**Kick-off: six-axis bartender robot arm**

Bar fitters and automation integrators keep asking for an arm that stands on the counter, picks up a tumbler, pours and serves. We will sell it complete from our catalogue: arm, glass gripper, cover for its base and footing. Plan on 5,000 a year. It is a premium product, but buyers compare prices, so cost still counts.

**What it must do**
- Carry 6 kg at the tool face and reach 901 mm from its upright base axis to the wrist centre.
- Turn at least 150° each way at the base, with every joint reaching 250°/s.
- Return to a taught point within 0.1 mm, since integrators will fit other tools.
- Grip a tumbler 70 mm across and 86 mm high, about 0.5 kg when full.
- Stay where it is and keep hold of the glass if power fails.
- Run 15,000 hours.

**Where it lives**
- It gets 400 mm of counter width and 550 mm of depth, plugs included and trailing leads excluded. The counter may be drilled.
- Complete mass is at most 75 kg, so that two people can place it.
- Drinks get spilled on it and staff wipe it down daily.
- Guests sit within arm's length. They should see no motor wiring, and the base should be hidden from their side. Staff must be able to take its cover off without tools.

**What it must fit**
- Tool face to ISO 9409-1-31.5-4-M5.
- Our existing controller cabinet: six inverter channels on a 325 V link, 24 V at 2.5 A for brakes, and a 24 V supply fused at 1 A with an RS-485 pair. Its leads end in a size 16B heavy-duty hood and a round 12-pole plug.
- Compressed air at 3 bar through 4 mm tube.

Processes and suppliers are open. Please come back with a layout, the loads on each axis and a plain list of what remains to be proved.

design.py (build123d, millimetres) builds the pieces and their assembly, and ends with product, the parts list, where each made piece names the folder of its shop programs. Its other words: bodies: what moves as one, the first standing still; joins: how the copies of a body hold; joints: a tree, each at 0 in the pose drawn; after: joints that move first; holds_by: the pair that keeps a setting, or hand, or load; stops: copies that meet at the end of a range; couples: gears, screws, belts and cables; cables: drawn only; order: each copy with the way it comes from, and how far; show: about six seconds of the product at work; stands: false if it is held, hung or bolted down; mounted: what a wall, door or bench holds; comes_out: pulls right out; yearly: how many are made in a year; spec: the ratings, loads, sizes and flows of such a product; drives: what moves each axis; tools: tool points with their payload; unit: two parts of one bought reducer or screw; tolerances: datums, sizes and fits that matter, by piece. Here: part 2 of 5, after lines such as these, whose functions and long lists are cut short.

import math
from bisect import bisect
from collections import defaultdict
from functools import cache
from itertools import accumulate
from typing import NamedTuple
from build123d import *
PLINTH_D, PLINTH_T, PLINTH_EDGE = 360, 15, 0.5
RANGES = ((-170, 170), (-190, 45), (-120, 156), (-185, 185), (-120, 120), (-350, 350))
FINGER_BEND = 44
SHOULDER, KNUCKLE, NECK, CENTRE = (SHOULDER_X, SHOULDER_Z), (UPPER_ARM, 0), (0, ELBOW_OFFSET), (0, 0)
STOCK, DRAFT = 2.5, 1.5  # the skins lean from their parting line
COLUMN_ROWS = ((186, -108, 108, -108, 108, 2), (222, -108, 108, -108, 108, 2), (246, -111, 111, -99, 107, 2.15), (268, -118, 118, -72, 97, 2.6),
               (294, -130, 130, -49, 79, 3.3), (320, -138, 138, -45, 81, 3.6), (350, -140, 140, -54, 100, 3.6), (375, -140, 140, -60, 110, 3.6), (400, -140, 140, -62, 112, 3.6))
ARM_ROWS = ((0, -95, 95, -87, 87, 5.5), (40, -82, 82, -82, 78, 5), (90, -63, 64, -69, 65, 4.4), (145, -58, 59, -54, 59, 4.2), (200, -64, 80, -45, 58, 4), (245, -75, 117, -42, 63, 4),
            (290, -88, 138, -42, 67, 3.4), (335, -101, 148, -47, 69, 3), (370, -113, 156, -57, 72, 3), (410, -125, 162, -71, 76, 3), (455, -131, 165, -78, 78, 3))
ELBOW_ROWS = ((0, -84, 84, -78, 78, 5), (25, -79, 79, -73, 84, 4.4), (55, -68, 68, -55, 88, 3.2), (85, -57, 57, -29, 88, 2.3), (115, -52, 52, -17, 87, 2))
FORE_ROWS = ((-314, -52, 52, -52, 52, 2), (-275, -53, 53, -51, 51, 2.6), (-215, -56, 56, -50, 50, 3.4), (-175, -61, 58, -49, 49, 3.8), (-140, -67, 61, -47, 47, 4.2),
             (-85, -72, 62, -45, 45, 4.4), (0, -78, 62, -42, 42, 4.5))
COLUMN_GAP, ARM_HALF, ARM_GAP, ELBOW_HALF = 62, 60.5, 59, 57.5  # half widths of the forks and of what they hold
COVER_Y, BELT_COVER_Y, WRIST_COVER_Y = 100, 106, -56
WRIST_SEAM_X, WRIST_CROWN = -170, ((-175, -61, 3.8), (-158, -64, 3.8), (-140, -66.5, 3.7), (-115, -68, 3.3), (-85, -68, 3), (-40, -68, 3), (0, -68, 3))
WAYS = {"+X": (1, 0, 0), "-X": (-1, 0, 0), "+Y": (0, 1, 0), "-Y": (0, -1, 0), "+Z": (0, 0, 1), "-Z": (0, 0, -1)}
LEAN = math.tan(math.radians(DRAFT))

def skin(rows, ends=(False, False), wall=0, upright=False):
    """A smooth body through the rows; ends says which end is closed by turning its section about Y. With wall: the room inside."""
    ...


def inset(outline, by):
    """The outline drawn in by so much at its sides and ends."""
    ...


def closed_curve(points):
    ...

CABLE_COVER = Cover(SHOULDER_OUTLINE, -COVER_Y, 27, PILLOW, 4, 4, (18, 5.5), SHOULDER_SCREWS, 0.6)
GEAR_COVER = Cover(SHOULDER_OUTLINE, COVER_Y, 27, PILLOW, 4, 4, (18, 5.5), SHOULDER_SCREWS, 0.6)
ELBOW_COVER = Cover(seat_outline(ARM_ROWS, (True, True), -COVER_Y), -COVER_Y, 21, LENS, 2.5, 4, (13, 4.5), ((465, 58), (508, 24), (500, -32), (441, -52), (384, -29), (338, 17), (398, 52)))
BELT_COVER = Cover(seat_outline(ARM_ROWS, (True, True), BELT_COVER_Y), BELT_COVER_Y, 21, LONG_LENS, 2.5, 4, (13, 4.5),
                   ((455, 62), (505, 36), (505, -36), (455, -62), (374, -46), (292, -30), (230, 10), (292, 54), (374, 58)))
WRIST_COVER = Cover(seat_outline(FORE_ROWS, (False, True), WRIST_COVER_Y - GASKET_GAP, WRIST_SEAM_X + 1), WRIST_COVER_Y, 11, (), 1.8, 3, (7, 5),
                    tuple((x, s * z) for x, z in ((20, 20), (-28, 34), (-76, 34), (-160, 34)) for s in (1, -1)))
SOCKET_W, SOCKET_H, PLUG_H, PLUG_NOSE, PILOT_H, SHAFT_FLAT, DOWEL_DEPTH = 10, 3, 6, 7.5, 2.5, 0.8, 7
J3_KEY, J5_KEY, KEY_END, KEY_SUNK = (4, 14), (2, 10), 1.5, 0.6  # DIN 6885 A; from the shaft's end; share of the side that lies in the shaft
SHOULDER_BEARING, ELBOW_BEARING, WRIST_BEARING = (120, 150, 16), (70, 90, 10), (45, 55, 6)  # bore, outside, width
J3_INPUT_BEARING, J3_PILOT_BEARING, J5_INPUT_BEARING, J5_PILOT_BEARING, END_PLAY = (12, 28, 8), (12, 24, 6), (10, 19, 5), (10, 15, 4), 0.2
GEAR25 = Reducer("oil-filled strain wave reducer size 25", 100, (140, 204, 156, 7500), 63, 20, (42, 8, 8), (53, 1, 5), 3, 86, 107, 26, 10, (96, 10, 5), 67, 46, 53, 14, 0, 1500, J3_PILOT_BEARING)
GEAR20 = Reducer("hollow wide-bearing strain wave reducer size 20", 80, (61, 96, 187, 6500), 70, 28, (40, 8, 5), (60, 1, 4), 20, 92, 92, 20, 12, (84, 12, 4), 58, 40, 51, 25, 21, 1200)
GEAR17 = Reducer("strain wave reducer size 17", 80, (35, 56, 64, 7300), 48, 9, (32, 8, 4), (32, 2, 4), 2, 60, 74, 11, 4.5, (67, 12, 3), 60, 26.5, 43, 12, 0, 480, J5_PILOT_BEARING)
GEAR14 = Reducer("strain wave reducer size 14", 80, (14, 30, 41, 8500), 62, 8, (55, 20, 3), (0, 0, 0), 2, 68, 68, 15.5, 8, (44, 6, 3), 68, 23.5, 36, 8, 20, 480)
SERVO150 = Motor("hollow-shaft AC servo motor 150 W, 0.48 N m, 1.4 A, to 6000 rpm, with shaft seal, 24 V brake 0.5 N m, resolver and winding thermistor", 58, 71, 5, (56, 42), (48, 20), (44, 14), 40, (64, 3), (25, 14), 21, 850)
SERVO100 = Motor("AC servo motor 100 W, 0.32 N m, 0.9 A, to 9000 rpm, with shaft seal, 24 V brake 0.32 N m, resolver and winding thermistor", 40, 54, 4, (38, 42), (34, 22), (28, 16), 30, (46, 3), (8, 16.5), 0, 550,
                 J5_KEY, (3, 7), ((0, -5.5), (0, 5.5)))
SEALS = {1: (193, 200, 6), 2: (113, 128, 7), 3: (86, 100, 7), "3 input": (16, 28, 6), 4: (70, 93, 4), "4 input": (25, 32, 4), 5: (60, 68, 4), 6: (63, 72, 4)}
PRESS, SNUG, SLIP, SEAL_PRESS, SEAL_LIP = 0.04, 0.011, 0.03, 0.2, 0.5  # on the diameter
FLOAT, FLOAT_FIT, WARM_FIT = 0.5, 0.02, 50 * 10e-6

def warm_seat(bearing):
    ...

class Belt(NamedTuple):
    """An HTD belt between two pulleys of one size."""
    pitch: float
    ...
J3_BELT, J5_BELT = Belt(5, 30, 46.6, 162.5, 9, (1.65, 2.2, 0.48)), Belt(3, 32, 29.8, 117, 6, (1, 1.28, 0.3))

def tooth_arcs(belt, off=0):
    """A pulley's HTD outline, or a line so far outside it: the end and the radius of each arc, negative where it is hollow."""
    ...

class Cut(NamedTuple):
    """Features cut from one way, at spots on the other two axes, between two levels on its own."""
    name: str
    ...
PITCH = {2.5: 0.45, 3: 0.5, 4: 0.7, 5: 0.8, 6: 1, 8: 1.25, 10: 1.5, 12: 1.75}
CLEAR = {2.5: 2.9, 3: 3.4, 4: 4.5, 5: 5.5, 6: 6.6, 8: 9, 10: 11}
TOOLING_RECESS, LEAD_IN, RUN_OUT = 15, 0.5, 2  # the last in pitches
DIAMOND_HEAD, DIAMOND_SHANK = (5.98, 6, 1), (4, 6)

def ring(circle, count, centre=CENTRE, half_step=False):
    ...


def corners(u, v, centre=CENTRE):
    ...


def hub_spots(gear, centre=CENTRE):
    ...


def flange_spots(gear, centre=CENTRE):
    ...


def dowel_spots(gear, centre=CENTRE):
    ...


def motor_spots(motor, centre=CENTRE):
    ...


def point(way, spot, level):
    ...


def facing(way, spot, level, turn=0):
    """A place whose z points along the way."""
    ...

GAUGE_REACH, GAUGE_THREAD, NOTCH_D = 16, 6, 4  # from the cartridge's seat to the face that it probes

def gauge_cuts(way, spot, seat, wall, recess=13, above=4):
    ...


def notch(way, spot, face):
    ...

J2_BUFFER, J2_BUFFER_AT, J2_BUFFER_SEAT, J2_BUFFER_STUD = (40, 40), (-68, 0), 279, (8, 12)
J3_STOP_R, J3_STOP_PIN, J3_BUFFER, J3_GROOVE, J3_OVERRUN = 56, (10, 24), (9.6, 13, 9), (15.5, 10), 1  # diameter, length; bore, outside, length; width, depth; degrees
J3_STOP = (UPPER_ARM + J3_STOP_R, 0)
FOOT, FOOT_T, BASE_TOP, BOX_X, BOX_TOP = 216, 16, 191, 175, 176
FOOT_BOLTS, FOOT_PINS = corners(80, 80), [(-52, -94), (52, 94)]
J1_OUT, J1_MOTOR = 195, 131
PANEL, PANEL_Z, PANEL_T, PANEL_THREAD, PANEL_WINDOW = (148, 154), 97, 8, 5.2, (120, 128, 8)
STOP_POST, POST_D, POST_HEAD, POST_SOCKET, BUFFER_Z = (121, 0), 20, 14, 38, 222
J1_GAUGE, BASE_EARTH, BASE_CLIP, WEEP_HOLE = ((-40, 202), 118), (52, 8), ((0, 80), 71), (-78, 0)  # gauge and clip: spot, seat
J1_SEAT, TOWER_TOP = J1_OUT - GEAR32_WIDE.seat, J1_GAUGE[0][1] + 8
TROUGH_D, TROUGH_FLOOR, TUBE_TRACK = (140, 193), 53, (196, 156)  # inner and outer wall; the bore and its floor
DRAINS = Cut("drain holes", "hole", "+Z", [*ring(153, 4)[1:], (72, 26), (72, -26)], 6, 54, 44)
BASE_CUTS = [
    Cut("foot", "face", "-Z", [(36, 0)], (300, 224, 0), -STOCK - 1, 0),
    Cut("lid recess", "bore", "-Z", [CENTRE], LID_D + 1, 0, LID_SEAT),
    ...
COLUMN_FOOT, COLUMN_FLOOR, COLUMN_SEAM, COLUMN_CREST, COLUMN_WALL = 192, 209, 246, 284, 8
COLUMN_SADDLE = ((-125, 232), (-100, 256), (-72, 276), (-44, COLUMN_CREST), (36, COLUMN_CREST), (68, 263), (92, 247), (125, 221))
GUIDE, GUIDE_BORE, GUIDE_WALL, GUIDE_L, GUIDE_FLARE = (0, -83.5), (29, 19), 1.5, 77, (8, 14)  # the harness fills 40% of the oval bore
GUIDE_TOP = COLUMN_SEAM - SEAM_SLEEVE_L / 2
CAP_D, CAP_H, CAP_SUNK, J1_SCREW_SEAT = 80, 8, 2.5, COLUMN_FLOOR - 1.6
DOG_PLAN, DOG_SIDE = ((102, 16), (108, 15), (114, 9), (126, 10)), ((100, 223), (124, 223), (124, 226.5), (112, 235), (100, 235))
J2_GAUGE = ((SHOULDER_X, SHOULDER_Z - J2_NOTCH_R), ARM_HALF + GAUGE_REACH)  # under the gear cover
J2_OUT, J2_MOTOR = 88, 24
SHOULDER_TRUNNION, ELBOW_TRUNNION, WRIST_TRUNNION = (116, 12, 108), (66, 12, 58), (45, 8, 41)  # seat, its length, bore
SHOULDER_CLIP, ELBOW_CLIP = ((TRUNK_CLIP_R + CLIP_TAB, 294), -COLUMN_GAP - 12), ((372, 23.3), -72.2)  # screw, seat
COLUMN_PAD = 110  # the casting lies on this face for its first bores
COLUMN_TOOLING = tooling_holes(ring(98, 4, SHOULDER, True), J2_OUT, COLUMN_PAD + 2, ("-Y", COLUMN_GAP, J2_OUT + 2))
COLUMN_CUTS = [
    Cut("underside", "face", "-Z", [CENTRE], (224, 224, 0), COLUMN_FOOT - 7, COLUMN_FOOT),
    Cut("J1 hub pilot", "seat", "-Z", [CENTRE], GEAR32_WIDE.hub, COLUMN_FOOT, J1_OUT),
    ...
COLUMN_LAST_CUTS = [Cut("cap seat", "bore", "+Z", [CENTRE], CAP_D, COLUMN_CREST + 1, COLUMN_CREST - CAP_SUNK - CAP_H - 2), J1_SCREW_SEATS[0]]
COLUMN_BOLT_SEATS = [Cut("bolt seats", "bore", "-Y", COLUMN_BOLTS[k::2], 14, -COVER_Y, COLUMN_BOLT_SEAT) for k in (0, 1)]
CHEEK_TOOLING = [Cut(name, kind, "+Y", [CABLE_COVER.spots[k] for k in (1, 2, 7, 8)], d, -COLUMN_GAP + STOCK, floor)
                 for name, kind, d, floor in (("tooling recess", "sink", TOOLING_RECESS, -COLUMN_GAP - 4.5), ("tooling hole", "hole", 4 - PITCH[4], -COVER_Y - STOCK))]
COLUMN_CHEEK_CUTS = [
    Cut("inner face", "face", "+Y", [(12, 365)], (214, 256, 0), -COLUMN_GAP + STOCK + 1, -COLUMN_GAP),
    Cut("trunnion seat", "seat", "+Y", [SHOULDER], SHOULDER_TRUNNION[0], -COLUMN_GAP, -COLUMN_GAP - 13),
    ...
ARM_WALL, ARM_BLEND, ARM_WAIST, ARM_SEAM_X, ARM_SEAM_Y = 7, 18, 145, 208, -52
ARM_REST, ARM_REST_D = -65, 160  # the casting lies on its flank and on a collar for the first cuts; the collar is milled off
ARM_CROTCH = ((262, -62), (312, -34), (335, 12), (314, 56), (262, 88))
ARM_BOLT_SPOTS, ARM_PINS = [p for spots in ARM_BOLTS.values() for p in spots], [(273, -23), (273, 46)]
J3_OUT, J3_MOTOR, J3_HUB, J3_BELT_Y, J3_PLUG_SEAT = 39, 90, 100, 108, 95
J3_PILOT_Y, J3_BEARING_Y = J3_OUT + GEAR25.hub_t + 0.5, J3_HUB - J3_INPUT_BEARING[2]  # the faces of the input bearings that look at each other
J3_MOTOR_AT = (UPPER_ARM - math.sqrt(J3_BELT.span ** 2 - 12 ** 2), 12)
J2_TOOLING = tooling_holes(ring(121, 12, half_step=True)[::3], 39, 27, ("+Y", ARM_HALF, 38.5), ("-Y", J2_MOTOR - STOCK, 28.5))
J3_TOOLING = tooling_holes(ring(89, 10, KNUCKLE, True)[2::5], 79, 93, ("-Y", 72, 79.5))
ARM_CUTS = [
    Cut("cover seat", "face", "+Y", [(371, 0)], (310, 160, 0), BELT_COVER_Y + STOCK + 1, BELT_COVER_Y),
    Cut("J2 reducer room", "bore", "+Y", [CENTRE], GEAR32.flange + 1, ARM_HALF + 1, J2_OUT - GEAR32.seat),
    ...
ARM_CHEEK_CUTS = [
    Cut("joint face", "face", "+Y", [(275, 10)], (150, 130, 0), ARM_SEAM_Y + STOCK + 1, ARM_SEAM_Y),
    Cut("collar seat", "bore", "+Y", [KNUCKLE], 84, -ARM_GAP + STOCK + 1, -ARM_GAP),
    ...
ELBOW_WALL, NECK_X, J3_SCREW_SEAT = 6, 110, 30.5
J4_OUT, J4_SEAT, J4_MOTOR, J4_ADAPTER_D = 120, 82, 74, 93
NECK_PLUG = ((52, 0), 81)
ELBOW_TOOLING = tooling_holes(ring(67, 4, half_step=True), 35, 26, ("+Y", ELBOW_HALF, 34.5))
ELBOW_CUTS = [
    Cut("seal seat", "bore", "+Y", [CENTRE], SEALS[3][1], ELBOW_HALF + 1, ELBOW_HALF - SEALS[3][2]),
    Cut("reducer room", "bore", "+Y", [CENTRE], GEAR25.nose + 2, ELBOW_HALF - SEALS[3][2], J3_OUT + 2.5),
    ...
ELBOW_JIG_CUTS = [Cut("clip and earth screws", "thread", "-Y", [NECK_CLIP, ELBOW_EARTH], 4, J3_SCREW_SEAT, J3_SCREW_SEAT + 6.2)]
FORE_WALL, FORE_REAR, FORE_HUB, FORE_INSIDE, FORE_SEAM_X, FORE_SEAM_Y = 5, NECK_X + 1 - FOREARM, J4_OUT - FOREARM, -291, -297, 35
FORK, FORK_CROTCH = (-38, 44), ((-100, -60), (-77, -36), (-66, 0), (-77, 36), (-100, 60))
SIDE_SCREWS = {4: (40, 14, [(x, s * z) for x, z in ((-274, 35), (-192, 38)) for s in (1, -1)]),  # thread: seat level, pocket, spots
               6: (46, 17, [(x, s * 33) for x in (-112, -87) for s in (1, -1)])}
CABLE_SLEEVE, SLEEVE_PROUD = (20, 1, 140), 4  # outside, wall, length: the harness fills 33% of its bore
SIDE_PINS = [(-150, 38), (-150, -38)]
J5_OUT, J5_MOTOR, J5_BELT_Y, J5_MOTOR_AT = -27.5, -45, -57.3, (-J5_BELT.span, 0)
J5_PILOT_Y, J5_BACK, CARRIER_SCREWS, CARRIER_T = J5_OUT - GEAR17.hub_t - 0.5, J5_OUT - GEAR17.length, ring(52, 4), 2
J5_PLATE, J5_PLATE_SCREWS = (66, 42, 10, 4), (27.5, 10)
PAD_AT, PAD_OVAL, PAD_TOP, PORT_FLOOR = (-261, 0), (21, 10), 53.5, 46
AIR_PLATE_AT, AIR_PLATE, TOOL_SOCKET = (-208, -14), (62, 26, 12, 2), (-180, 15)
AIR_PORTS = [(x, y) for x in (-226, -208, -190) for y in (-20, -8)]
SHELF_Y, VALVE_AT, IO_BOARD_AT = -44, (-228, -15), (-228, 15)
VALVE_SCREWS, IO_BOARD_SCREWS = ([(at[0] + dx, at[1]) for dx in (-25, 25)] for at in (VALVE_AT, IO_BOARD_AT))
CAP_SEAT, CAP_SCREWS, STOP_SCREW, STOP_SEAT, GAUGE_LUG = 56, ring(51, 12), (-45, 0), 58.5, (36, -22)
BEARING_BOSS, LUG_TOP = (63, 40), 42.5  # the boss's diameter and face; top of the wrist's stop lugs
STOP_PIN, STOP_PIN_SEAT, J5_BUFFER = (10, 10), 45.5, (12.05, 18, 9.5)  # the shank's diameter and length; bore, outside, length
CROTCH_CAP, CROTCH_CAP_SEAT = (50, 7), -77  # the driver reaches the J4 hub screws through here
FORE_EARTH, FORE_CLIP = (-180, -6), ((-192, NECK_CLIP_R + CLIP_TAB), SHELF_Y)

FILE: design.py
FORE_CUTS = [
    Cut("joint face", "pocket", "+Y", [(FORE_SEAM_X + 125, 0)], (250, 124, 10), 56, FORE_SEAM_Y),
    Cut("J4 screw seats", "pocket", "+Y", [(FORE_INSIDE + 8.5, 0)], (17, 62, 8), FORE_SEAM_Y, -25),
    Cut("shelf", "pocket", "+Y", [(VALVE_AT[0], 0)], (68, 60, 10), SHELF_Y + 4, SHELF_Y),
    Cut("earth and clip seat", "pocket", "+Y", [(FORE_EARTH[0] - 8, 4)], (32, 38, 8), SHELF_Y + 4, SHELF_Y),
    Cut("J5 reducer room", "bore", "+Y", [CENTRE], GEAR17.flange + 0.6, FORK[0] + 1, J5_OUT - GEAR17.seat),
    Cut("J5 reducer pilot", "seat", "+Y", [CENTRE], GEAR17.back, J5_OUT - GEAR17.seat, WRIST_COVER_Y - 0.5),
    Cut("J5 reducer screws", "thread", "+Y", flange_spots(GEAR17), 3, J5_OUT - GEAR17.seat, J5_OUT - GEAR17.seat - 6.5),
    *(Cut("side screws", "thread", "+Y", spots, m, FORE_SEAM_Y, FORE_SEAM_Y - 5 - m) for m, (_, _, spots) in SIDE_SCREWS.items()),
    Cut("side pins", "pin", "+Y", SIDE_PINS, 4, FORE_SEAM_Y, FORE_SEAM_Y - 6),
    Cut("valve and board screws", "thread", "+Y", VALVE_SCREWS + IO_BOARD_SCREWS, 3, SHELF_Y, SHELF_Y - 6),
    Cut("cover seat", "pocket", "-Y", [(WRIST_SEAM_X + 110, 0)], (220, 100, 10), WRIST_COVER_Y - 8, WRIST_COVER_Y),
    Cut("motor plate seat", "pocket", "-Y", [J5_MOTOR_AT], (70, 44, 11), WRIST_COVER_Y, J5_MOTOR),
    Cut("motor window", "pocket", "-Y", [J5_MOTOR_AT], (45, 42, 4), J5_MOTOR, J5_MOTOR + 8),
    Cut("motor plate screws", "thread", "-Y", corners(*J5_PLATE_SCREWS, J5_MOTOR_AT), 3, J5_MOTOR, J5_MOTOR + 8),
    Cut("cover screws", "thread", "-Y", WRIST_COVER.spots, 3, WRIST_COVER_Y, WRIST_COVER_Y + 6.3),
    Cut("rear face", "face", "-X", [CENTRE], (112, 112, 0), FORE_REAR - 6, FORE_REAR),
    Cut("hub pilot", "seat", "-X", [CENTRE], GEAR20.hub, FORE_REAR, FORE_HUB),
    Cut("dowel", "pin", "-X", dowel_spots(GEAR20), 4, FORE_HUB, FORE_HUB + 5),
    Cut("hub screws", "hole", "-X", hub_spots(GEAR20), CLEAR[5], FORE_HUB, FORE_INSIDE + 1),
    Cut("cable sleeve", "hole", "-X", [CENTRE], CABLE_SLEEVE[0] + 0.1, FORE_HUB, FORE_INSIDE + 1),
    Cut("crotch cap", "spot", "+X", [CENTRE], CROTCH_CAP[0], -60, CROTCH_CAP_SEAT),
    Cut("driver way", "spot", "+X", [CENTRE], CROTCH_CAP[0] - 3, CROTCH_CAP_SEAT, -84),
    Cut("pad", "face", "+Z", [PAD_AT], (48, 26, 0), PAD_TOP + 3, PAD_TOP),
    Cut("pad threads", "thread", "+Z", [(PAD_AT[0] + dx, 0) for dx in (-12, 12)], 4, PAD_TOP, PAD_TOP - 7),
    Cut("air recess", "pocket", "+Z", [AIR_PLATE_AT], (AIR_PLATE[0] + 1, AIR_PLATE[1] + 1, AIR_PLATE[2]), 52, PORT_FLOOR),
    Cut("air ports", "thread", "+Z", AIR_PORTS, 5, PORT_FLOOR, PORT_FLOOR - 10),
    Cut("socket recess", "pocket", "+Z", [TOOL_SOCKET], (27, 27, 3), 52, PORT_FLOOR),
    Cut("socket way", "hole", "+Z", [TOOL_SOCKET], 16, PORT_FLOOR, PORT_FLOOR - 9),
    Cut("socket screws", "thread", "+Z", corners(10, 10, TOOL_SOCKET), 3, PORT_FLOOR, PORT_FLOOR - 4.5),
]
FORE_JIG_CUTS = [Cut(name, "thread", "+Y", [spot], 4, seat, seat - 6.2) for name, (spot, seat) in (("earth screw", (FORE_EARTH, SHELF_Y)), ("clip screw", FORE_CLIP))]
SIDE_CUTS = [
    Cut("joint face", "face", "-Y", [(-178, 0)], (246, 110, 0), FORE_SEAM_Y - STOCK - 1, FORE_SEAM_Y),
    Cut("bearing boss", "bore", "-Y", [CENTRE], BEARING_BOSS[0] + 4, BEARING_BOSS[1] - STOCK - 1, BEARING_BOSS[1]),
    Cut("support bearing", "seat", "-Y", [CENTRE], warm_seat(WRIST_BEARING), BEARING_BOSS[1], BEARING_BOSS[1] + WRIST_BEARING[2]),
    Cut("inner ring's room", "bore", "-Y", [CENTRE], WRIST_BEARING[1] - 4, BEARING_BOSS[1] + WRIST_BEARING[2], BEARING_BOSS[1] + WRIST_BEARING[2] + FLOAT),
    Cut("cable room", "bore", "-Y", [CENTRE], WRIST_TRUNNION[2], BEARING_BOSS[1] + WRIST_BEARING[2], 64),
    Cut("pins", "pin", "-Y", SIDE_PINS, 4, FORE_SEAM_Y, FORE_SEAM_Y + 4.5),
    Cut("stop buffer seat", "spot", "-Y", [STOP_SCREW], J5_BUFFER[1] + 1, FORK[1] - 2, STOP_PIN_SEAT),
    Cut("stop pin socket", "seat", "-Y", [STOP_SCREW], STOP_PIN[0], STOP_PIN_SEAT, STOP_PIN_SEAT + STOP_PIN[1]),
    Cut("cap recess", "bore", "+Y", [CENTRE], 60, 64, CAP_SEAT),
    Cut("cap screws", "thread", "+Y", CAP_SCREWS, 3, CAP_SEAT, CAP_SEAT - 7),
    *(Cut("screw pockets", "bore", "+Y", [(x, 1.08 * z) for x, z in spots], d, 64, level) for level, d, spots in SIDE_SCREWS.values()),
    Cut("square screw pockets", "pocket", "+Y", [(x, 1.08 * z) for x, z in SIDE_SCREWS[4][2][:2]], (14, 16, 3), 64, SIDE_SCREWS[4][0]),
    *(Cut("screws", "hole", "+Y", spots, CLEAR[m], level, FORE_SEAM_Y - 1) for m, (level, _, spots) in SIDE_SCREWS.items()),
    Cut("stop screw pocket", "pocket", "+Y", [STOP_SCREW], (17, 26, 6), 64, STOP_SEAT),
    Cut("stop screw", "hole", "+Y", [STOP_SCREW], CLEAR[6], STOP_SEAT, STOP_PIN_SEAT + STOP_PIN[1] - 1),
    Cut("jacking holes", "spot", "+Y", [(-62, 24), (-62, -30)], 3, 63, 58),
    *gauge_cuts("+Y", GAUGE_LUG, LUG_TOP + GAUGE_REACH, LUG_TOP + GAUGE_REACH - FORK[1], 15),
]

# Wrist body, J6 housing and tool flange (ISO 9409-1-31.5-4-M5, with three more threads)
WRIST_REAR, WRIST_FRONT, WRIST_HUBS, J5_SCREW_SEAT = -46, 41, (FORK[0] + 1, BEARING_BOSS[1] - 1.5), -23.5
WRIST_LID, WRIST_LID_SCREWS, HOUSING_SCREWS, STOP_LUGS = (52, 52, 11, 2), corners(19, 19), corners(30, 30), [(31, 26.5), (31, -26.5)]
J6_OUT, RING_X, TOOL_HOLES = 68, 63, ring(31.5, 8)
J6_MOTOR, J6_SPIGOT, J6_DOWEL, WRIST_WINDOW = 36.5, 55, (0, 31.5), 45
# The J6 cores cross J5 in a coil. It is tied at its head to a nylon liner in the forearm's side, and at its foot to a nylon anchor in the wrist
COIL_TURNS, COIL_HEAD, COIL_FOOT, COIL_R, COIL_H = 4, 46.5, 23.3, (11.7, 15.5), 4.1  # R: power and resolver cores; H: of a turn
COIL_BORE, COIL_SPLIT, TIE_BAR, TIE = 38.4, 34.5, (9, 8.4, 2), (2.5, 0.8)  # liner and anchor meet at the split; length, width, thickness; width, thickness
TIE_Z = -sum(COIL_R) / 2
COIL_GRIP, MOULD_DRAFT = WRIST_TRUNNION[2] + 0.1, 0.6  # the band by which liner and anchor are pressed in; degrees
J5_NOTCH = tuple(c * math.hypot(*GAUGE_LUG) / math.hypot(*STOP_LUGS[1]) for c in STOP_LUGS[1])
WRIST_CUTS = [
    Cut("gear side", "face", "-Y", [CENTRE], (96, 86, 0), WRIST_HUBS[0] - STOCK - 1, WRIST_HUBS[0]),
    Cut("screw head room", "bore", "-Y", [CENTRE], 73.4, WRIST_HUBS[0], -34.5),
    Cut("seal seat", "bore", "-Y", [CENTRE], SEALS[5][1], -34.5, -34.5 + SEALS[5][2]),
    Cut("reducer room", "bore", "-Y", [CENTRE], GEAR17.nose + 1, -34.5 + SEALS[5][2], J5_OUT - 1.5),
    Cut("hub pilot", "seat", "-Y", [CENTRE], GEAR17.hub, J5_OUT - 1.5, J5_OUT),
    Cut("hub screws", "hole", "-Y", hub_spots(GEAR17), CLEAR[4], J5_OUT, -19),
    Cut("dowels", "pin", "-Y", dowel_spots(GEAR17), 4, J5_OUT, -19),
    Cut("earth screw", "thread", "-Y", [CENTRE], 4, J5_OUT, J5_SCREW_SEAT + 1.5),
    Cut("bearing side", "bore", "+Y", [CENTRE], 62, WRIST_HUBS[1] + STOCK + 1, WRIST_HUBS[1]),
    Cut("stop lugs", "bore", "+Y", STOP_LUGS, 15, LUG_TOP + 3, LUG_TOP),
    notch("+Y", J5_NOTCH, LUG_TOP),
    Cut("trunnion seat", "seat", "+Y", [CENTRE], WRIST_TRUNNION[0], WRIST_HUBS[1], WRIST_HUBS[1] - 8.5),
    Cut("screw seats", "bore", "+Y", [CENTRE], WRIST_TRUNNION[2], WRIST_HUBS[1] - 8.5, J5_SCREW_SEAT),
    Cut("front", "face", "+X", [CENTRE], (90, 90, 0), WRIST_FRONT + 5, WRIST_FRONT),
    Cut("housing pilot and motor flange room", "seat", "+X", [CENTRE], J6_SPIGOT, WRIST_FRONT, J6_MOTOR - 8),
    Cut("housing dowel", "pin", "+X", [J6_DOWEL], 3, WRIST_FRONT, WRIST_FRONT - 5),
    Cut("housing screws", "thread", "+X", HOUSING_SCREWS, 4, WRIST_FRONT, WRIST_FRONT - 8.5),
    Cut("rear", "face", "-X", [CENTRE], (70, 70, 0), WRIST_REAR - 5, WRIST_REAR),
    Cut("lid screws", "thread", "-X", WRIST_LID_SCREWS, 3, WRIST_REAR, WRIST_REAR + 6.5),
]
# Cast faces that run close to the next link are skimmed to size, so that the foundry's scatter cannot close the gap.
ARM_SKIMS = [Cut("shoulder side", "face", "+Y", [(27, 0)], (230, 232, 0), ARM_HALF + 1, ARM_HALF)]
ELBOW_SKIMS = [Cut("side", "face", way, [(10, 4)], (180, 172, 0), s * (ELBOW_HALF + 1), s * ELBOW_HALF) for way, s in (("+Y", 1), ("-Y", -1))]
FORE_SKIMS = [Cut("fork face", "bore", "+Y", [CENTRE], 100, FORK[0] + 1, FORK[0])]
J4_ADAPTER_CUTS = [Cut("reducer screws", "hole", "+Z", flange_spots(GEAR20), CLEAR[4], 14, 7), Cut("motor screws", "thread", "+Z", motor_spots(SERVO150), 3, 14, -1)]
J6_BACK, J6_FLOOR = J6_MOTOR - WRIST_FRONT, J6_OUT - GEAR14.length - WRIST_FRONT  # in the housing's own frame
J6_HOUSING_CUTS = [
    Cut("flats", "pocket", "-Z", [(-46, 0), (46, 0)], (17.6, 84, 6), -1, 5.5), Cut("flats", "pocket", "-Z", [(0, -46), (0, 46)], (84, 17.6, 6), -1, 5.5),
    Cut("corner screws", "hole", "-Z", HOUSING_SCREWS, CLEAR[4], 0, 5.5), Cut("dowel", "pin", "-Z", [J6_DOWEL], 3 + SLIP, 0, J6_FLOOR + 0.5),
    Cut("reducer screw seats", "bore", "-Z", flange_spots(GEAR14), 6.5, J6_BACK, J6_BACK + 3.5), Cut("reducer screws", "hole", "-Z", flange_spots(GEAR14), CLEAR[3], J6_BACK + 3.5, J6_FLOOR + 1),
    Cut("motor screws", "thread", "-Z", motor_spots(SERVO100), 3, J6_BACK, J6_FLOOR + 1)]
CARRIER_CUTS = [Cut("screws", "hole", "+Z", CARRIER_SCREWS, CLEAR[3], CARRIER_T, -1)]
FLANGE_CUTS = [
    Cut("ring screw seats", "bore", "+Z", hub_spots(GEAR14), 6, 6, 3), Cut("ring screws", "hole", "+Z", hub_spots(GEAR14), CLEAR[3], 3, -0.5),
    Cut("tool threads", "thread", "+Z", TOOL_HOLES[1:], 5, 12, -2), Cut("tool pin", "pin", "+Z", TOOL_HOLES[:1], 5, 12, 6),
    Cut("zero mark", "pocket", "+Z", [(0, 32)], (1.5, 4.5, 0.75), 6, 5.6)]
SEAL_RING_CUTS = [Cut("zero mark", "pocket", "+Z", [(38, 0)], (10, 1.5, 0.75), 11.5, 9.5)]
PIVOT_CAP_CUTS = [Cut("screws", "hole", "+Z", CAP_SCREWS, CLEAR[3], 2, -0.5), Cut("puller holes", "hole", "+Z", [(-6, -11), (-6, 11)], 3.3, 6, 2.5)]

GRIP = Rot(0, -FINGER_BEND, 0)
ADAPTER_T, ACTUATOR, JAW_FACE, JAW_Y, JAW_TRAVEL = 18, (25, 96, 40), 49, 21, (-6, 12)
ACTUATOR_SCREWS, FINGER_SCREWS, FINGER_SEAT, PINION_R = corners(24, 14), (-6, 6), 52.5, 3
END_CAPS = (26, 52.5, -15)  # of the actuator: their rear, reach to each side and low edge
ACTUATOR_ENDS = [(s * END_CAPS[1], s * (END_CAPS[1] - 6)) for s in (1, -1)]  # its threads for housing and lid
GLASS_X, GLASS_D, GLASS_H, GLASS_TOP = 113, 70, 86, 3
FINGER_TOP, FINGER_H, FINGER_R, FINGER_TIP, PAD_T, PAD_H, PAD_ARC = -30, 19, 55, 52, 2, 14, (60, 150)
FINGER_BLEND, FINGER_WALL, FINGER_RIB, FINGER_RIBS = 2.5, 2.2, 1.6, (80, 108, 136)  # hollow from below, with ribs at these angles
PAD_R = GLASS_D / 2 - 0.2  # the pads give this much on the glass
SHELL_PLAN, SHELL_LOW, SHELL_SEAM, SHELL_TOP, SHELL_WALL, SHELL_DRAFT = ((0.5, 33), (21, 57), (64, 57)), -25, 9, 27, 2.5, 1
SHELL_FACETS = ((-16, 6), (21, 3))  # low and high: where each begins, and how far it draws in
JAW_WINDOW, SHELL_NECK, SHELL_DRAINS = (98, -12, 22), 45, [(56, -44), (56, 44)]  # width, low and high edge; the hole round the adapter
SWITCH_LEAD = (28, -28)  # where the lead of the actuator's position switches passes the lid
SHELL_MOUNTS, MOUNT_SEAT, MOUNT_HOLE, GRIPPER_PORTS = [(38, -11), (36, 16)], END_CAPS[1] + 1.6, 5, [(38, -18), (38, 0)]
PICK_ROOT, PICK_TILT, PICK_D, BEAD_D = (36, 45, 23.5), 7, 2, 11
PICK_STEM, PICK_R, PICK_BEND, PICK_L = 17, 30, 46, 109  # straight, round a radius by an angle, straight
TOOL_ADAPTER_CUTS = [
    Cut("flats", "pocket", "+Z", [(0, -30), (0, 30)], (70, 16, 6), ADAPTER_T + 1, 7.5),
    Cut("screw seats", "bore", "+Z", TOOL_HOLES[1::2], 9.5, ADAPTER_T, 8), Cut("flange screws", "hole", "+Z", TOOL_HOLES[1::2], CLEAR[5], 8, -1),
    Cut("pin", "pin", "+Z", TOOL_HOLES[:1], 5, ADAPTER_T, -1), Cut("actuator screws", "thread", "+Z", ACTUATOR_SCREWS, 4, ADAPTER_T, 6.5)]

# Shroud and plinth
SHROUD_X, SHROUD_HALF, SHROUD_H, SHROUD_T, SHROUD_HOLE = (-116, 186), 120, 220, 6, 220  # the J1 dog passes 3 above the top
SHROUD_PINS = [(x, s * (SHROUD_HALF - SHROUD_T - 3.3)) for x in (SHROUD_X[0] + SHROUD_T + 3, 120) for s in (1, -1)]
ANCHORS = [(-104, -70), (-104, 70), (130, -92), (130, 92)]
PLINTH_CUTS = [Cut("foot bolts", "thread", "+Z", FOOT_BOLTS, 10, PLINTH_T, -3), Cut("foot and shroud pins", "pin", "+Z", FOOT_PINS[:1] + SHROUD_PINS, 6, PLINTH_T, -2),
               Cut("diamond pin", "pin", "+Z", FOOT_PINS[1:], DIAMOND_SHANK[0], PLINTH_T, -2), Cut("anchors", "thread", "+Z", ANCHORS, 12, PLINTH_T, -3.5)]

# Boards: length, width, screw holes
BOARD_T, BOARD_CORNER, SPACER_H = 1.6, 2, 6
RESOLVER_BOARD, MEMORY_BOARD, IO_BOARD = (114, 52, corners(52.5, 21.5) + [(0, 0)]), (24, 44, [(0, -17.5), (0, 17.5)]), (60, 28, [(-25, 0), (25, 0)])
RESOLVER_BOARD_AT, RESOLVER_BOARD_TURN, MEMORY_BOARD_AT = (-31.5, 96), 90, (8.5, 132)
RESOLVER_SOCKETS = [(x, y) for y in (21, -21) for x in (-36, -13, 10)]
BOARD_SOCKETS, IO_SOCKETS = {"cabinet": (52, -8), "valves": (52, 8), "memory": (-52, 0)}, {"bus": (-15, 0), "tool": (15, 0), "valves": (4, -9)}


# ---------------------------------------------------------------- turned pieces
class Turned(NamedTuple):
    """Steps (diameter, from, to) along z, outside and inside; a fourth number is the diameter at the end of a cone."""
    outside: tuple
    inside: tuple = ()
    edge: float = 0.4

    def contour(self, inner=False):
        """Points (r, z) with z rising, and every free edge chamfered."""
        steps, out = (self.inside, -1) if inner else (self.outside, 1)
        points, ends = [], (self.outside[0][1], self.outside[-1][2])
        for k, (d, z0, z1, *cone) in enumerate(steps):
            free = [not cone and (out * (d - steps[j][0]) > 3 * self.edge if 0 <= j < len(steps) else z in ends) for j, z in ((k - 1, z0), (k + 1, z1))]
            points += [(d / 2 - out * self.edge, z0), (d / 2, z0 + self.edge)] if free[0] else [(d / 2, z0)]
            points += [(d / 2, z1 - self.edge), (d / 2 - out * self.edge, z1)] if free[1] else [((cone or [d])[0] / 2, z1)]
        return list(dict.fromkeys(points))


def trunnion(seat, bearing, gap=1.5):
    collar, end = gap - FLOAT, gap + bearing[2]
    return Turned(((seat[0] + PRESS + seat[0] // 50 * 0.02, -seat[1], 0), (bearing[0] + (bearing[1] - bearing[0]) // 3, 0, collar), (bearing[0] - FLOAT_FIT, collar, end)), ((seat[2], -seat[1], end),))


class Pulley(NamedTuple):
    """Keyed on its +X side; a set screw, where it has one, stands opposite."""
    blank: Turned
    belt: Belt
    teeth: tuple  # from their open end to the flange
    key: tuple = ()
    set_screw: tuple = ()  # thread, level

    @property
    def keyway_to(self):
        return self.blank.inside[0][0] / 2 + (1 - KEY_SUNK) * self.key[0] + 0.2


TRUNNIONS = {2: trunnion(SHOULDER_TRUNNION, SHOULDER_BEARING), 3: trunnion(ELBOW_TRUNNION, ELBOW_BEARING), 5: trunnion(WRIST_TRUNNION, WRIST_BEARING)}
# Input shafts, their bearing carrier and the pulleys
J3_STEP, J5_STEP, J3_SHAFT_END = J3_PILOT_Y + END_PLAY - J3_BEARING_Y, J5_BACK + END_PLAY - J5_PILOT_Y, 26.5
J3_SHAFT = Turned(((12 - FLOAT_FIT, J3_STEP - 6, J3_STEP), (GEAR25.shaft, J3_STEP, -7.5), (16, -7.5, 0), (12 + SNUG, 0, 7.8), (11 - FLOAT_FIT, 7.8, J3_SHAFT_END)), edge=0.3)
# The seal's land is induction hardened to 55 HRC and plunge ground, together with the bearing seat beside it.
J3_GROUND, GRIND_STOCK = J3_SHAFT.outside[2:4], 0.2
J3_SHAFT_BLANK = J3_SHAFT._replace(outside=tuple((s[0] + GRIND_STOCK * (s in J3_GROUND), *s[1:]) for s in J3_SHAFT.outside))
J5_SHAFT = Turned(((10 - FLOAT_FIT, J5_STEP - 4, J5_STEP), (GEAR17.shaft, J5_STEP, 0), (10 + SNUG, 0, 6.5), (8 + PRESS / 2, 6.5, 10.5)), edge=0.3)
J5_KNURL, J3_KEY_Z = (8, 3), J3_SHAFT_END - KEY_END - J3_KEY[1] / 2  # the knurl under the pulley: diameter, length
J3_SHAFT_CUTS = [Cut("generator flat", "pocket", "+X", [(0, -22.5)], (26, 30, 3), 9, GEAR25.shaft / 2 - SHAFT_FLAT),
                 Cut("key seat", "pocket", "+X", [(0, J3_KEY_Z)], (*J3_KEY, J3_KEY[0] / 2), 6, 5.5 - KEY_SUNK * J3_KEY[0]),
                 Cut("end screw", "thread", "+Z", [CENTRE], 4, J3_SHAFT_END, J3_SHAFT_END - 10)]
J5_SHAFT_CUTS = [Cut("generator flat", "pocket", "+X", [(0, -10.5)], (20, 20, 3), 7, GEAR17.shaft / 2 - SHAFT_FLAT)]
J5_CARRIER = Turned(((GEAR17.back - SLIP, 0, CARRIER_T), (23, CARRIER_T, 6)), ((J5_INPUT_BEARING[1] - SNUG, 0, J5_INPUT_BEARING[2]), (16.5, J5_INPUT_BEARING[2], 6)), 0.3)
END_WASHER = (4.3, 16, 1.5)
J3_MOTOR_PULLEY = Pulley(Turned(((24, 0, 7), (53, 7, 8), (J3_BELT.across, 8, 19)), ((11, 0, 19),), 0.3), J3_BELT, (19, 8), J3_KEY, (4, 3.5))
J3_INPUT_PULLEY = Pulley(Turned(((18, 0, 3), (24, 3, 7), (J3_BELT.across, 7, 18), (53, 18, 19)), ((11, 0, 19),), 0.3), J3_BELT, (7, 18), J3_KEY)
J3_PULLEY_TOP = J3_HUB + J3_INPUT_PULLEY.blank.outside[-1][2]
J5_MOTOR_PULLEY = Pulley(Turned(((16, 0, 7.7), (33, 7.7, 8.5), (J5_BELT.across, 8.5, 15.5)), ((8, 0, 15.5),), 0.2), J5_BELT, (15.5, 8.5), J5_KEY, (3, 4))
J5_INPUT_PULLEY = Pulley(Turned(((J5_BELT.across, 0, 7.1), (33, 7.1, 8)), ((24, 0, 4), (8, 4, 8)), 0.2), J5_BELT, (0, 7.1))
J4_ADAPTER = Turned(((71, 0, 8), (J4_ADAPTER_D - 0.1, 8, 14)), ((SERVO150.pilot, 0, 5.8), (GEAR20.back, 5.8, 14)))
# The bore is relieved under the seal ring, whose press fit so stays off the output bearing.
J6_HOUSING = Turned(((J6_SPIGOT - SLIP, J6_BACK, 0), (96, 0, 5), (74, 5, 22), (72.09, 22, 26)), ((SERVO100.pilot, J6_BACK, J6_FLOOR), (GEAR14.nose, J6_FLOOR, 12), (GEAR14.nose + 0.3, 12, 26)))
SEAL_RING = Turned(((82, 0, 7), (82, 7, 11, 67)), ((72, 0, 8), (64, 8, 11)))
TOOL_FLANGE = Turned(((20 - SLIP, -2, 0), (63, 0, 6), (40, 6, 12)), ((20, 6, 12),))
PIVOT_CAP = Turned(((59, 0, 2), (41, 2, 6)), edge=0.6)
TOOL_ADAPTER = Turned(((20 - SLIP, -4, 0), (43, 0, 8), (66, 8, ADAPTER_T)))

POST = Turned(((POST_D + PRESS, -POST_SOCKET, BUFFER_Z - BOX_TOP), (POST_HEAD, BUFFER_Z - BOX_TOP, BUFFER_Z - BOX_TOP + 24)), edge=0.6)
BUFFER = (POST_HEAD + 0.05, 20, 14)  # bore, outside, length
J5_STOP = Turned(((J5_BUFFER[0] - 0.05, -J5_BUFFER[2], -0.2), (STOP_PIN[0] - FLOAT_FIT, -0.2, STOP_PIN[1])))
J5_STOP_CUTS = [Cut("stop screw", "thread", "+Z", [CENTRE], 6, STOP_PIN[1], STOP_PIN[1] - 9)]
LID_DOME, LID_H = 46, 9  # the wrist's lid is raised over the two plugs of the J6 motor
WRIST_LID_BLANK = Turned(((LID_DOME, -LID_H, -WRIST_LID[3]), (64, -WRIST_LID[3], 0)), ((LID_DOME - 3, 1.5 - LID_H, 0),))
WRIST_LID_CUTS = [Cut("flats", "pocket", "+Z", [(s * (WRIST_LID[0] / 2 + 5), 0) for s in (1, -1)], (10, 48, 4), 0.5, -WRIST_LID[3] - 0.5),
                  Cut("flats", "pocket", "+Z", [(0, s * (WRIST_LID[1] / 2 + 5)) for s in (1, -1)], (48, 10, 4), 0.5, -WRIST_LID[3] - 0.5),
                  Cut("screws", "hole", "+Z", WRIST_LID_SCREWS, CLEAR[3], 0, -WRIST_LID[3] - 0.3)]
# Bush and guard cover the sleeve's ends with a bell mouth; the bush also keeps it off the J4 rotor
SLEEVE_BORE = CABLE_SLEEVE[0] - 2 * CABLE_SLEEVE[1]
BELL_MOUTH = ((SLEEVE_BORE + 6, -10, -9, SLEEVE_BORE + 3), (SLEEVE_BORE + 3, -9, -7.5, SLEEVE_BORE + 0.5), (SLEEVE_BORE + 0.5, -7.5, -6, SLEEVE_BORE - 0.4))
BUSH_T = 3
SLEEVE_BUSH = Turned(((26, -10, -BUSH_T, 26.3), (47.8, -BUSH_T, 1.8, 48)),
                     (*BELL_MOUTH, (CABLE_SLEEVE[0] + 0.4, -6, -1, CABLE_SLEEVE[0] + 0.6), (SERVO150.shaft[0] + 2, -1, 0), (SERVO150.resolver[0] + 0.2, 0, 1.8)))
SLEEVE_GUARD = Turned(((26, -10, SLEEVE_PROUD - 6, 26.3),), (*BELL_MOUTH, (CABLE_SLEEVE[0] - 0.6, -6, SLEEVE_PROUD - 6, CABLE_SLEEVE[0] - 0.5)))


def pulley_cuts(pulley):
    (start, end), across = pulley.teeth, pulley.belt.across
    way, over = ("+Z", 0.5) if start > end else ("-Z", -0.5)
    screws = [Cut("set screw", "thread", "-X", [(0, z)], m, -pulley.blank.outside[0][0] / 2, -1.5) for m, z in filter(None, [pulley.set_screw])]
    return [Cut("teeth", "teeth", way, [CENTRE], across, start + over, end, pulley.belt), *screws]


def cover_cuts(cover):
    inner = "-Y" if cover.side > 0 else "+Y"
    (x0, x1), (z0, z1) = ((min(c), max(c)) for c in zip(*cover.outline))
    return [Cut("rim", "face", inner, [((x0 + x1) / 2, (z0 + z1) / 2)], (x1 - x0 + 16, z1 - z0 + 16, 0), cover.level(-4), cover.level(0)),
            Cut("screws", "hole", inner, cover.spots, CLEAR[cover.screw], cover.level(-0.1), cover_seat(cover) + cover.side * 0.5)]


def cover_seat(cover):
    return cover.level(cover.screw if cover.crown else cover.wall)


# ---------------------------------------------------------------- plain shapes
def block(x0, x1, y0, y1, z0, z1):
    return Solid.make_box(x1 - x0, y1 - y0, z1 - z0, Plane((x0, y0, z0)))


def drum(axis, spot, d, start, end, taper=0):
    """A cylinder along an axis; with taper (degrees) it narrows from start to end."""
    plane = Plane(facing(("+" if end > start else "-") + axis, spot, start))
    length = abs(end - start)
    return Solid.make_cone(d / 2, d / 2 - length * math.tan(math.radians(taper)), length, plane) if taper else Solid.make_cylinder(d / 2, length, plane)


def slab(axis, spot, size, start, end, taper=0):
    """A rounded rectangle (length, width, corner) drawn along an axis; with taper it narrows from start to end."""
    def outline(level, less):
        wire = Wire.make_rect(size[0] - 2 * less, size[1] - 2 * less)
        corner = min(size[2], min(size[:2]) / 2 - 0.01) - less
        return facing("+" + axis, spot, level) * (Face(wire).fillet_2d(corner, wire.vertices()).outer_wire() if corner > 0 else wire)
    if taper:
        return Solid.make_loft([outline(start, 0), outline(end, abs(end - start) * math.tan(math.radians(taper)))], ruled=True)
    return Solid.extrude(Face(outline(start, 0)), Vector(WAYS["+" + axis]) * (end - start))


def prism(axis, runs, start, end):
    """An outline drawn along an axis. Each run of points is a smooth curve; straight lines join the runs."""
    runs = [[point("+" + axis, p, start) for p in run] for run in runs]
    edges = [e for run, after in zip(runs, [*runs[1:], runs[0]]) for e in (*([Edge.make_spline(run)] if len(run) > 1 else []), Edge.make_line(run[-1], after[0]))]
    return Solid.extrude(Face(Wire(edges)), Vector(WAYS["+" + axis]) * (end - start))


def polygon(axis, points, start, end):
    return prism(axis, [[p] for p in points], start, end)


def less(shape, *others):
    for other in others:
        shape = shape - other
    return shape


def joined(shape, *others):
    for other in others:
        shape = shape + other
    return shape


def cutters(cut):
    axis, up = cut.way[1], 1 if cut.way[0] == "+" else -1
    if cut.kind == "teeth":
        arcs = tooth_arcs(cut.belt)
        edges = [Edge.make_three_point_arc(a, (a + b) / 2 + (b - a).cross(Vector(0, 0, 1)).normalized() * r * (1 - math.sqrt(1 - ((b - a).length / (2 * r)) ** 2)), b)
                 for (a, _), (b, r) in zip([arcs[-1], *arcs], arcs)]
        for k in range(0, len(edges), 5):
            a, b = arcs[k][0], arcs[k + 4][0]
            gap = Face(Wire([*edges[k + 1:k + 5], *Wire.make_polygon([b, b * 1.02, a * 1.02, a], close=False).edges()]))
            yield Pos(0, 0, cut.top) * Solid.extrude(gap, (0, 0, cut.floor - cut.top))
        return
    for spot in cut.spots:
        yield slab(axis, spot, cut.size, cut.top, cut.floor) if cut.kind in ("face", "pocket") else drum(axis, spot, cut.size, cut.top, cut.floor)
        if cut.kind == "thread":
            yield drum(axis, spot, cut.size - PITCH[cut.size], cut.floor, cut.floor - up * RUN_OUT * PITCH[cut.size])
        if cut.kind == "pin":
            yield drum(axis, spot, cut.size - 0.2, cut.floor, cut.floor - up)
        if cut.kind == "sink":
            yield drum(axis, spot, cut.size, cut.floor, cut.floor - up * 0.29 * cut.size, 59)
        if cut.kind == "seat":
            yield drum(axis, spot, cut.size + 2 * LEAD_IN, cut.top, cut.top - up * 2 * LEAD_IN, 45)


def machine(cuts):
    """Takes the features off the part that is being built."""
    for cut in cuts:
        add(list(cutters(cut)), mode=Mode.SUBTRACT, clean=False)


def spin(points, mode=Mode.ADD):
    """Revolves an outline (r, z) about Z in the part that is being built."""
    revolve(Face(Wire.make_polygon([(r, 0, z) for r, z in dict.fromkeys(points)])), Axis.Z, mode=mode)


def turned(shape, cuts=()):
    outside, inside = shape.contour(), shape.contour(True)
    closing = [] if inside and inside[0][1] == outside[0][1] else [(0, inside[0][1] if inside else outside[-1][1]), (0, outside[0][1])]
    with BuildPart() as part:
        spin([*outside, *inside[::-1], *closing])
        machine(cuts)
    return part.part


def casting(body, cores, cuts):
    with BuildPart() as part:
        add(body, clean=False)
        for core in cores:
            add(core, mode=Mode.SUBTRACT, clean=False)
        machine(cuts)
    return part.part


def window(cover, depth, beyond=8):
    """The opening under a cover, inside its gasket."""
    rim = [(x, cover.y + cover.side * beyond, z) for x, z in inset(cover.outline, cover.screw + 3)]
    return Solid.extrude(Face(closed_curve(rim[20:] + rim[:20])), (0, -cover.side * (beyond + depth), 0))


def rim_bosses(cover, depth):
    return [drum("Y", p, 3 * cover.screw + 1, cover.y + cover.side * 12, cover.y - cover.side * depth) for p in cover.spots]


# ---------------------------------------------------------------- cast links
# They come from the foundry solution treated and aged to T6 (yield 180 MPa or more), so that screw seats and threads keep their preload.
@cache
def base_body():
    """The rim is cast as high as the gauge tower, to stand on while the foot is cut."""
    barrel = joined(drum("Z", CENTRE, 214.6, -STOCK, TOWER_TOP, 1.05), slab("Z", (115, 0), (131, 162, 10), -STOCK, BOX_TOP + 2, 1.1),
                    slab("Z", (J1_GAUGE[1] - 4, J1_GAUGE[0][0]), (15, 20, 4), BOX_TOP, TOWER_TOP, 1.5))
    return joined(less(barrel, *(drum("Z", p, 25, TOWER_TOP + 1, FOOT_T, 1.05) for p in FOOT_BOLTS)), slab("Z", CENTRE, (FOOT, FOOT, 18), -STOCK, FOOT_T + 2, 2))


@cache
def base_cores():
    """The motor's pedestal stands on a ring floor; the harness lies in the trough round it."""
    well = joined(drum("Z", CENTRE, 166, -8, 23), drum("Z", CENTRE, 190, 22.5, 45), drum("Z", CENTRE, 124, 44, J1_MOTOR - STOCK), drum("Z", CENTRE, 75, 120, 160))
    trough = drum("Z", CENTRE, TROUGH_D[1], TROUGH_FLOOR, TOWER_TOP + 6) - drum("Z", CENTRE, TROUGH_D[0], 50, J1_SEAT + STOCK) - block(60, BASE_CLIP[1], -8, 8, 50, BASE_CLIP[0][1] + 8)
    box = slab("X", (0, 86), (140, 148, 10), 104, BOX_X - 14) - drum("Z", STOP_POST, 2 * POST_D, BOX_TOP, BOX_TOP - POST_SOCKET - 6)
    return [joined(well, trough, slab("X", (0, PANEL_Z - 1), PANEL_WINDOW, 150, BOX_X + 10), slab("X", (0, 75), (116, 100, 8), 78, 110), box)]


def make_base():
    return casting(base_body(), base_cores(), [DRAINS, *BASE_CUTS])


def column_skin(wall=0):
    return skin(COLUMN_ROWS, (False, True), wall, True)


def saddle(wall, y0, y1):
    """What the upper arm sweeps between the column's cheeks."""
    line = [(x, z - wall) for x, z in COLUMN_SADDLE]
    return prism("Y", [line[:4], line[4:], [(125, 520)], [(-125, 520)]], y0, y1)


def buffer_boss():
    return joined(*(slab("Y", (J2_BUFFER_AT[0] + 1, J2_BUFFER_SEAT - 12), (J2_BUFFER[0] + 4, 28, 3), 0, y, DRAFT) for y in (-21, 21)))


def stop_dog():
    return polygon("Z", [*DOG_PLAN, *((x, -y) for x, y in DOG_PLAN[::-1])], 215, 245) & Solid.make_loft(
        [Wire.make_polygon([(x, y, z) for x, z in inset(DOG_SIDE, LEAN * abs(y))]) for y in (-20, 0, 20)], ruled=True)


@cache
def column_body():
    trimmed = column_skin() & polygon("X", ((-120, COLUMN_FOOT - 1.5), (0, COLUMN_FOOT - 3.8), (120, COLUMN_FOOT - 1.5), (120, 215), (COLUMN_PAD, 230), (COLUMN_PAD, 520),
                                             (-COLUMN_GAP - STOCK, 520), (-COLUMN_GAP - STOCK, COLUMN_SEAM + 4), (-120, COLUMN_SEAM + 2)), -130, 130)
    return joined(trimmed, stop_dog(), buffer_boss())


@cache
def column_cores():
    room = joined(column_skin(COLUMN_WALL) & block(-120, 120, -120, COVER_Y - 4, COLUMN_FLOOR, 345), window(GEAR_COVER, 10, 11) & block(-120, 120, 0, 120, 200, 340))
    room = less(room, saddle(COLUMN_WALL + 1, -130, COLUMN_GAP + COLUMN_WALL), block(-130, 130, -130, -40, COLUMN_SEAM - 9, 400), slab("Z", (GUIDE[0], GUIDE[1] - 10), (46, 56, 18), GUIDE_TOP - 9, 250),
                drum("Y", SHOULDER, 144, 50, 120), drum("Y", J2_GAUGE[0], 20, 50, J2_GAUGE[1] + 2), buffer_boss(), *rim_bosses(GEAR_COVER, 16))
    room = joined(room, drum("Z", CENTRE, CAP_D - 4, 250, COLUMN_CREST + 8))
    fork = joined(saddle(0, -COLUMN_GAP, COLUMN_GAP), saddle(0, -COLUMN_GAP - 8, 0) & block(-130, 130, -80, 10, COLUMN_SEAM + 4.5, 530), drum("Y", SHOULDER, 110, 50, J2_OUT - 3 - STOCK))
    return [less(fork, buffer_boss(), stop_dog()), room]


def make_column():
    return casting(column_body(), column_cores(), COLUMN_CUTS + COLUMN_LAST_CUTS + COLUMN_TOOLING)


@cache
def column_cheek_body():
    return column_skin() & polygon("X", ((-COLUMN_GAP + STOCK, COLUMN_SEAM - 3), (-COLUMN_GAP + STOCK, 520), (-COVER_Y - STOCK, 520), (-COVER_Y - STOCK, COLUMN_SEAM - 1.5)), -130, 130)


@cache
def column_cheek_cores():
    room = less(window(CABLE_COVER, COVER_Y - COLUMN_GAP - 12), *rim_bosses(CABLE_COVER, 30))
    return [joined(room, drum("Y", SHOULDER, SHOULDER_TRUNNION[0] - 2 * STOCK, -80, -COLUMN_GAP + 8))]


def make_column_cheek():
    return casting(column_cheek_body(), column_cheek_cores(), [*COLUMN_CHEEK_CUTS, COLUMN_BOLT_SEATS[1], *CHEEK_TOOLING])


def arm_skin(wall=0):
    return skin(ARM_ROWS, (True, True), wall)


def arm_fork(wall, y0, y1):
    line = [(x - wall * 1.2, z) for x, z in ARM_CROTCH]
    return prism("Y", [line, [(line[-1][0], 120)], [(560, 120)], [(560, -100)], [(line[0][0], -100)]], y0, y1)


@cache
def arm_body():
    plan = ((-100, -ARM_HALF), (ARM_WAIST, -ARM_HALF), (ARM_WAIST + 8, ARM_REST), (ARM_SEAM_X + 3, ARM_REST), (ARM_SEAM_X + 4, ARM_SEAM_Y - STOCK), (560, ARM_SEAM_Y - STOCK),
            (560, BELT_COVER_Y + STOCK), (ARM_SEAM_X, BELT_COVER_Y + STOCK), (ARM_WAIST, ARM_HALF), (-100, ARM_HALF))
    return joined(arm_skin() & polygon("Z", plan, -100, 100), drum("Y", CENTRE, ARM_REST_D, 2 - ARM_HALF, ARM_REST, 3))


@cache
def arm_cores():
    side = ARM_HALF - ARM_WALL
    plan = ((-100, -side), (ARM_WAIST, -side), (ARM_WAIST + 8, ARM_REST + ARM_WALL), (ARM_SEAM_X - 8, ARM_REST + ARM_WALL), (ARM_SEAM_X, ARM_SEAM_Y + 8), (228, ARM_SEAM_Y + 12),
            (560, ARM_SEAM_Y + 12), (560, BELT_COVER_Y - 4), (ARM_SEAM_X, BELT_COVER_Y - 4), (ARM_WAIST, side), (-100, side))
    room = less(joined(arm_skin(ARM_WALL) & polygon("Z", plan, -100, 100), window(BELT_COVER, 10)), arm_fork(ARM_WALL, -70, ARM_GAP + ARM_WALL),
                drum("Y", CENTRE, 166, J2_MOTOR - STOCK, 70), drum("Y", CENTRE, 166, -70, -38), drum("Y", KNUCKLE, 150, 50, 91), drum("Y", KNUCKLE, 38, 85, 120),
                block(215, 345, J3_MOTOR - 11, J3_MOTOR + STOCK, -70, 90), *(drum("Y", p, 19, -70, ARM_SEAM_Y + 23) for p in ARM_BOLT_SPOTS), *rim_bosses(BELT_COVER, 18),
                slab("Y", KNUCKLE, (14, 76, 6), 85, J3_PLUG_SEAT + 1.5))
    room = joined(room, drum("Y", CENTRE, 137, ARM_REST - 6, -30), drum("Y", CENTRE, 75, 10, ARM_HALF + 6),
                  slab("Y", J3_MOTOR_AT, (60, 57, 8), 70, 100), slab("Y", (268, 11), (76, 36, 17), ARM_SEAM_Y - 8, -30))
    fork = arm_fork(0, -ARM_GAP, ARM_GAP)
    fork = fork.fillet(ARM_BLEND, [fork.edges().filter_by(GeomType.LINE, reverse=True).sort_by(Axis.Y)[-1]])
    return [joined(fork, drum("Y", KNUCKLE, 102, 50, J3_OUT + GEAR25.seat - STOCK)), room]


def make_upper_arm():
    return casting(arm_body(), arm_cores(), ARM_CUTS + J2_TOOLING + J3_TOOLING)


@cache
def arm_cheek_body():
    plan = ((ARM_SEAM_X + 0.4, ARM_SEAM_Y + STOCK), (ARM_SEAM_X + 1.8, -COVER_Y - STOCK), (560, -COVER_Y - STOCK), (560, ARM_SEAM_Y + STOCK))
    return arm_skin() & polygon("Z", plan, -100, 100)


@cache
def arm_cheek_cores():
    room = joined(arm_skin(ARM_WALL - 1) & block(318, 560, 4 - COVER_Y, -ARM_GAP - ARM_WALL, -100, 100), window(ELBOW_COVER, 12))
    room = less(room, drum("Y", KNUCKLE, 82, -50, -ARM_GAP - 12), *rim_bosses(ELBOW_COVER, 14), drum("Y", ELBOW_CLIP[0], 11, -ARM_GAP, ELBOW_CLIP[1] - 2),
                drum("Y", J3_STOP, 2 * J3_STOP_PIN[0], -50, -ARM_GAP - 14))
    way = polygon("Z", ((240, -44), (240, -58), (280, -77), (326, -88), (326, -ARM_GAP - ARM_WALL - 1), (312, -62), (306, -44)), -2, 26)
    return [arm_fork(0, -ARM_GAP, -40) - drum("Y", KNUCKLE, 80, -70, -ARM_GAP + STOCK), joined(room, way, drum("Y", KNUCKLE, ELBOW_TRUNNION[0] - 2 * STOCK, -80, -45))]


def make_arm_cheek():
    return casting(arm_cheek_body(), arm_cheek_cores(), ARM_CHEEK_CUTS)


def stop_groove():
    """The pin's track in the elbow's near side, cast with draft."""
    half, y0, y1 = J3_GROOVE[0] / 2, -ELBOW_HALF - 1, J3_GROOVE[1] - ELBOW_HALF
    past = J3_OVERRUN + math.degrees(math.asin(J3_BUFFER[1] / 2 / J3_STOP_R))

    def outline(y, by):
        ends = (RANGES[2][0] - past + by, sum(RANGES[2]) / 2, RANGES[2][1] + past - by)
        inner, outer = ([Vector(r, y, 0).rotate(Axis.Y, -a) for a in ends] for r in (J3_STOP_R - half + by, J3_STOP_R + half - by))
        return Wire([Edge.make_three_point_arc(*inner), Edge.make_line(inner[2], outer[2]), Edge.make_three_point_arc(*outer[::-1]), Edge.make_line(outer[0], inner[0])])
    return Solid.make_loft([outline(y0, 0), outline(y1, 0.6)], ruled=True)


@cache
def elbow_body():
    plan = ((-100, -ELBOW_HALF), (NECK_X + 2, -ELBOW_HALF), (NECK_X + 3.5, 0), (NECK_X + 2, ELBOW_HALF), (-100, ELBOW_HALF))
    return (skin(ELBOW_ROWS, (True, False)) & polygon("Z", plan, -100, 100)) - stop_groove()


@cache
def elbow_cores():
    room = less(skin(ELBOW_ROWS, (True, False), ELBOW_WALL) & block(-100, 64, -43, 44, -100, 100), drum("Y", CENTRE, 102, J3_SCREW_SEAT - STOCK, 60), drum("Z", NECK_PLUG[0], 26, 68, 100))
    return [joined(room, drum("Y", CENTRE, 82, -ELBOW_HALF - 6, -30), drum("X", NECK, SERVO150.stator[0] + 5, 28, 57), drum("X", NECK, 67, 56, 100), drum("X", NECK, J4_ADAPTER_D - 2 * STOCK, J4_SEAT + STOCK, NECK_X + 10)),
            drum("Y", CENTRE, 83, J3_OUT + 5, ELBOW_HALF + 6)]


def make_elbow_housing():
    return casting(elbow_body(), elbow_cores(), ELBOW_CUTS + ELBOW_JIG_CUTS + ELBOW_TOOLING)


def fore_skin(wall=0):
    return skin(FORE_ROWS, (False, True), wall)


def fore_room(rear, y0, y1):
    """The inside; its front wall follows the crotch."""
    return fore_skin(FORE_WALL) & polygon("Y", ((rear, -60), (-96, -60), (-82, -28), (-82, 28), (-96, 60), (rear, 60)), y0, y1)


@cache
def wrist_fork():
    gap = prism("Y", [FORK_CROTCH, [(70, 60)], [(70, -60)]], *FORK)
    return gap.fillet(12, gap.edges().filter_by(GeomType.LINE, reverse=True))


@cache
def forearm_body():
    plan = ((FORE_REAR - 1.5, -70), (WRIST_SEAM_X + 2, -70), (WRIST_SEAM_X + 3, WRIST_COVER_Y - STOCK), (60, WRIST_COVER_Y - STOCK), (60, FORE_SEAM_Y + STOCK),
            (FORE_SEAM_X + 3, FORE_SEAM_Y + STOCK), (FORE_SEAM_X + 2, 60), (FORE_REAR - 2, 60), (FORE_REAR - 3.5, 0))
    pad = [Pos(*PAD_AT, z) * Wire([Edge.make_ellipse(PAD_OVAL[0] + more, PAD_OVAL[1] + more)]) for z, more in ((47, 1.5), (PAD_TOP + 1.5, 0))]
    return joined(fore_skin() & polygon("Z", plan, -60, 60), Solid.make_loft(pad, ruled=True))
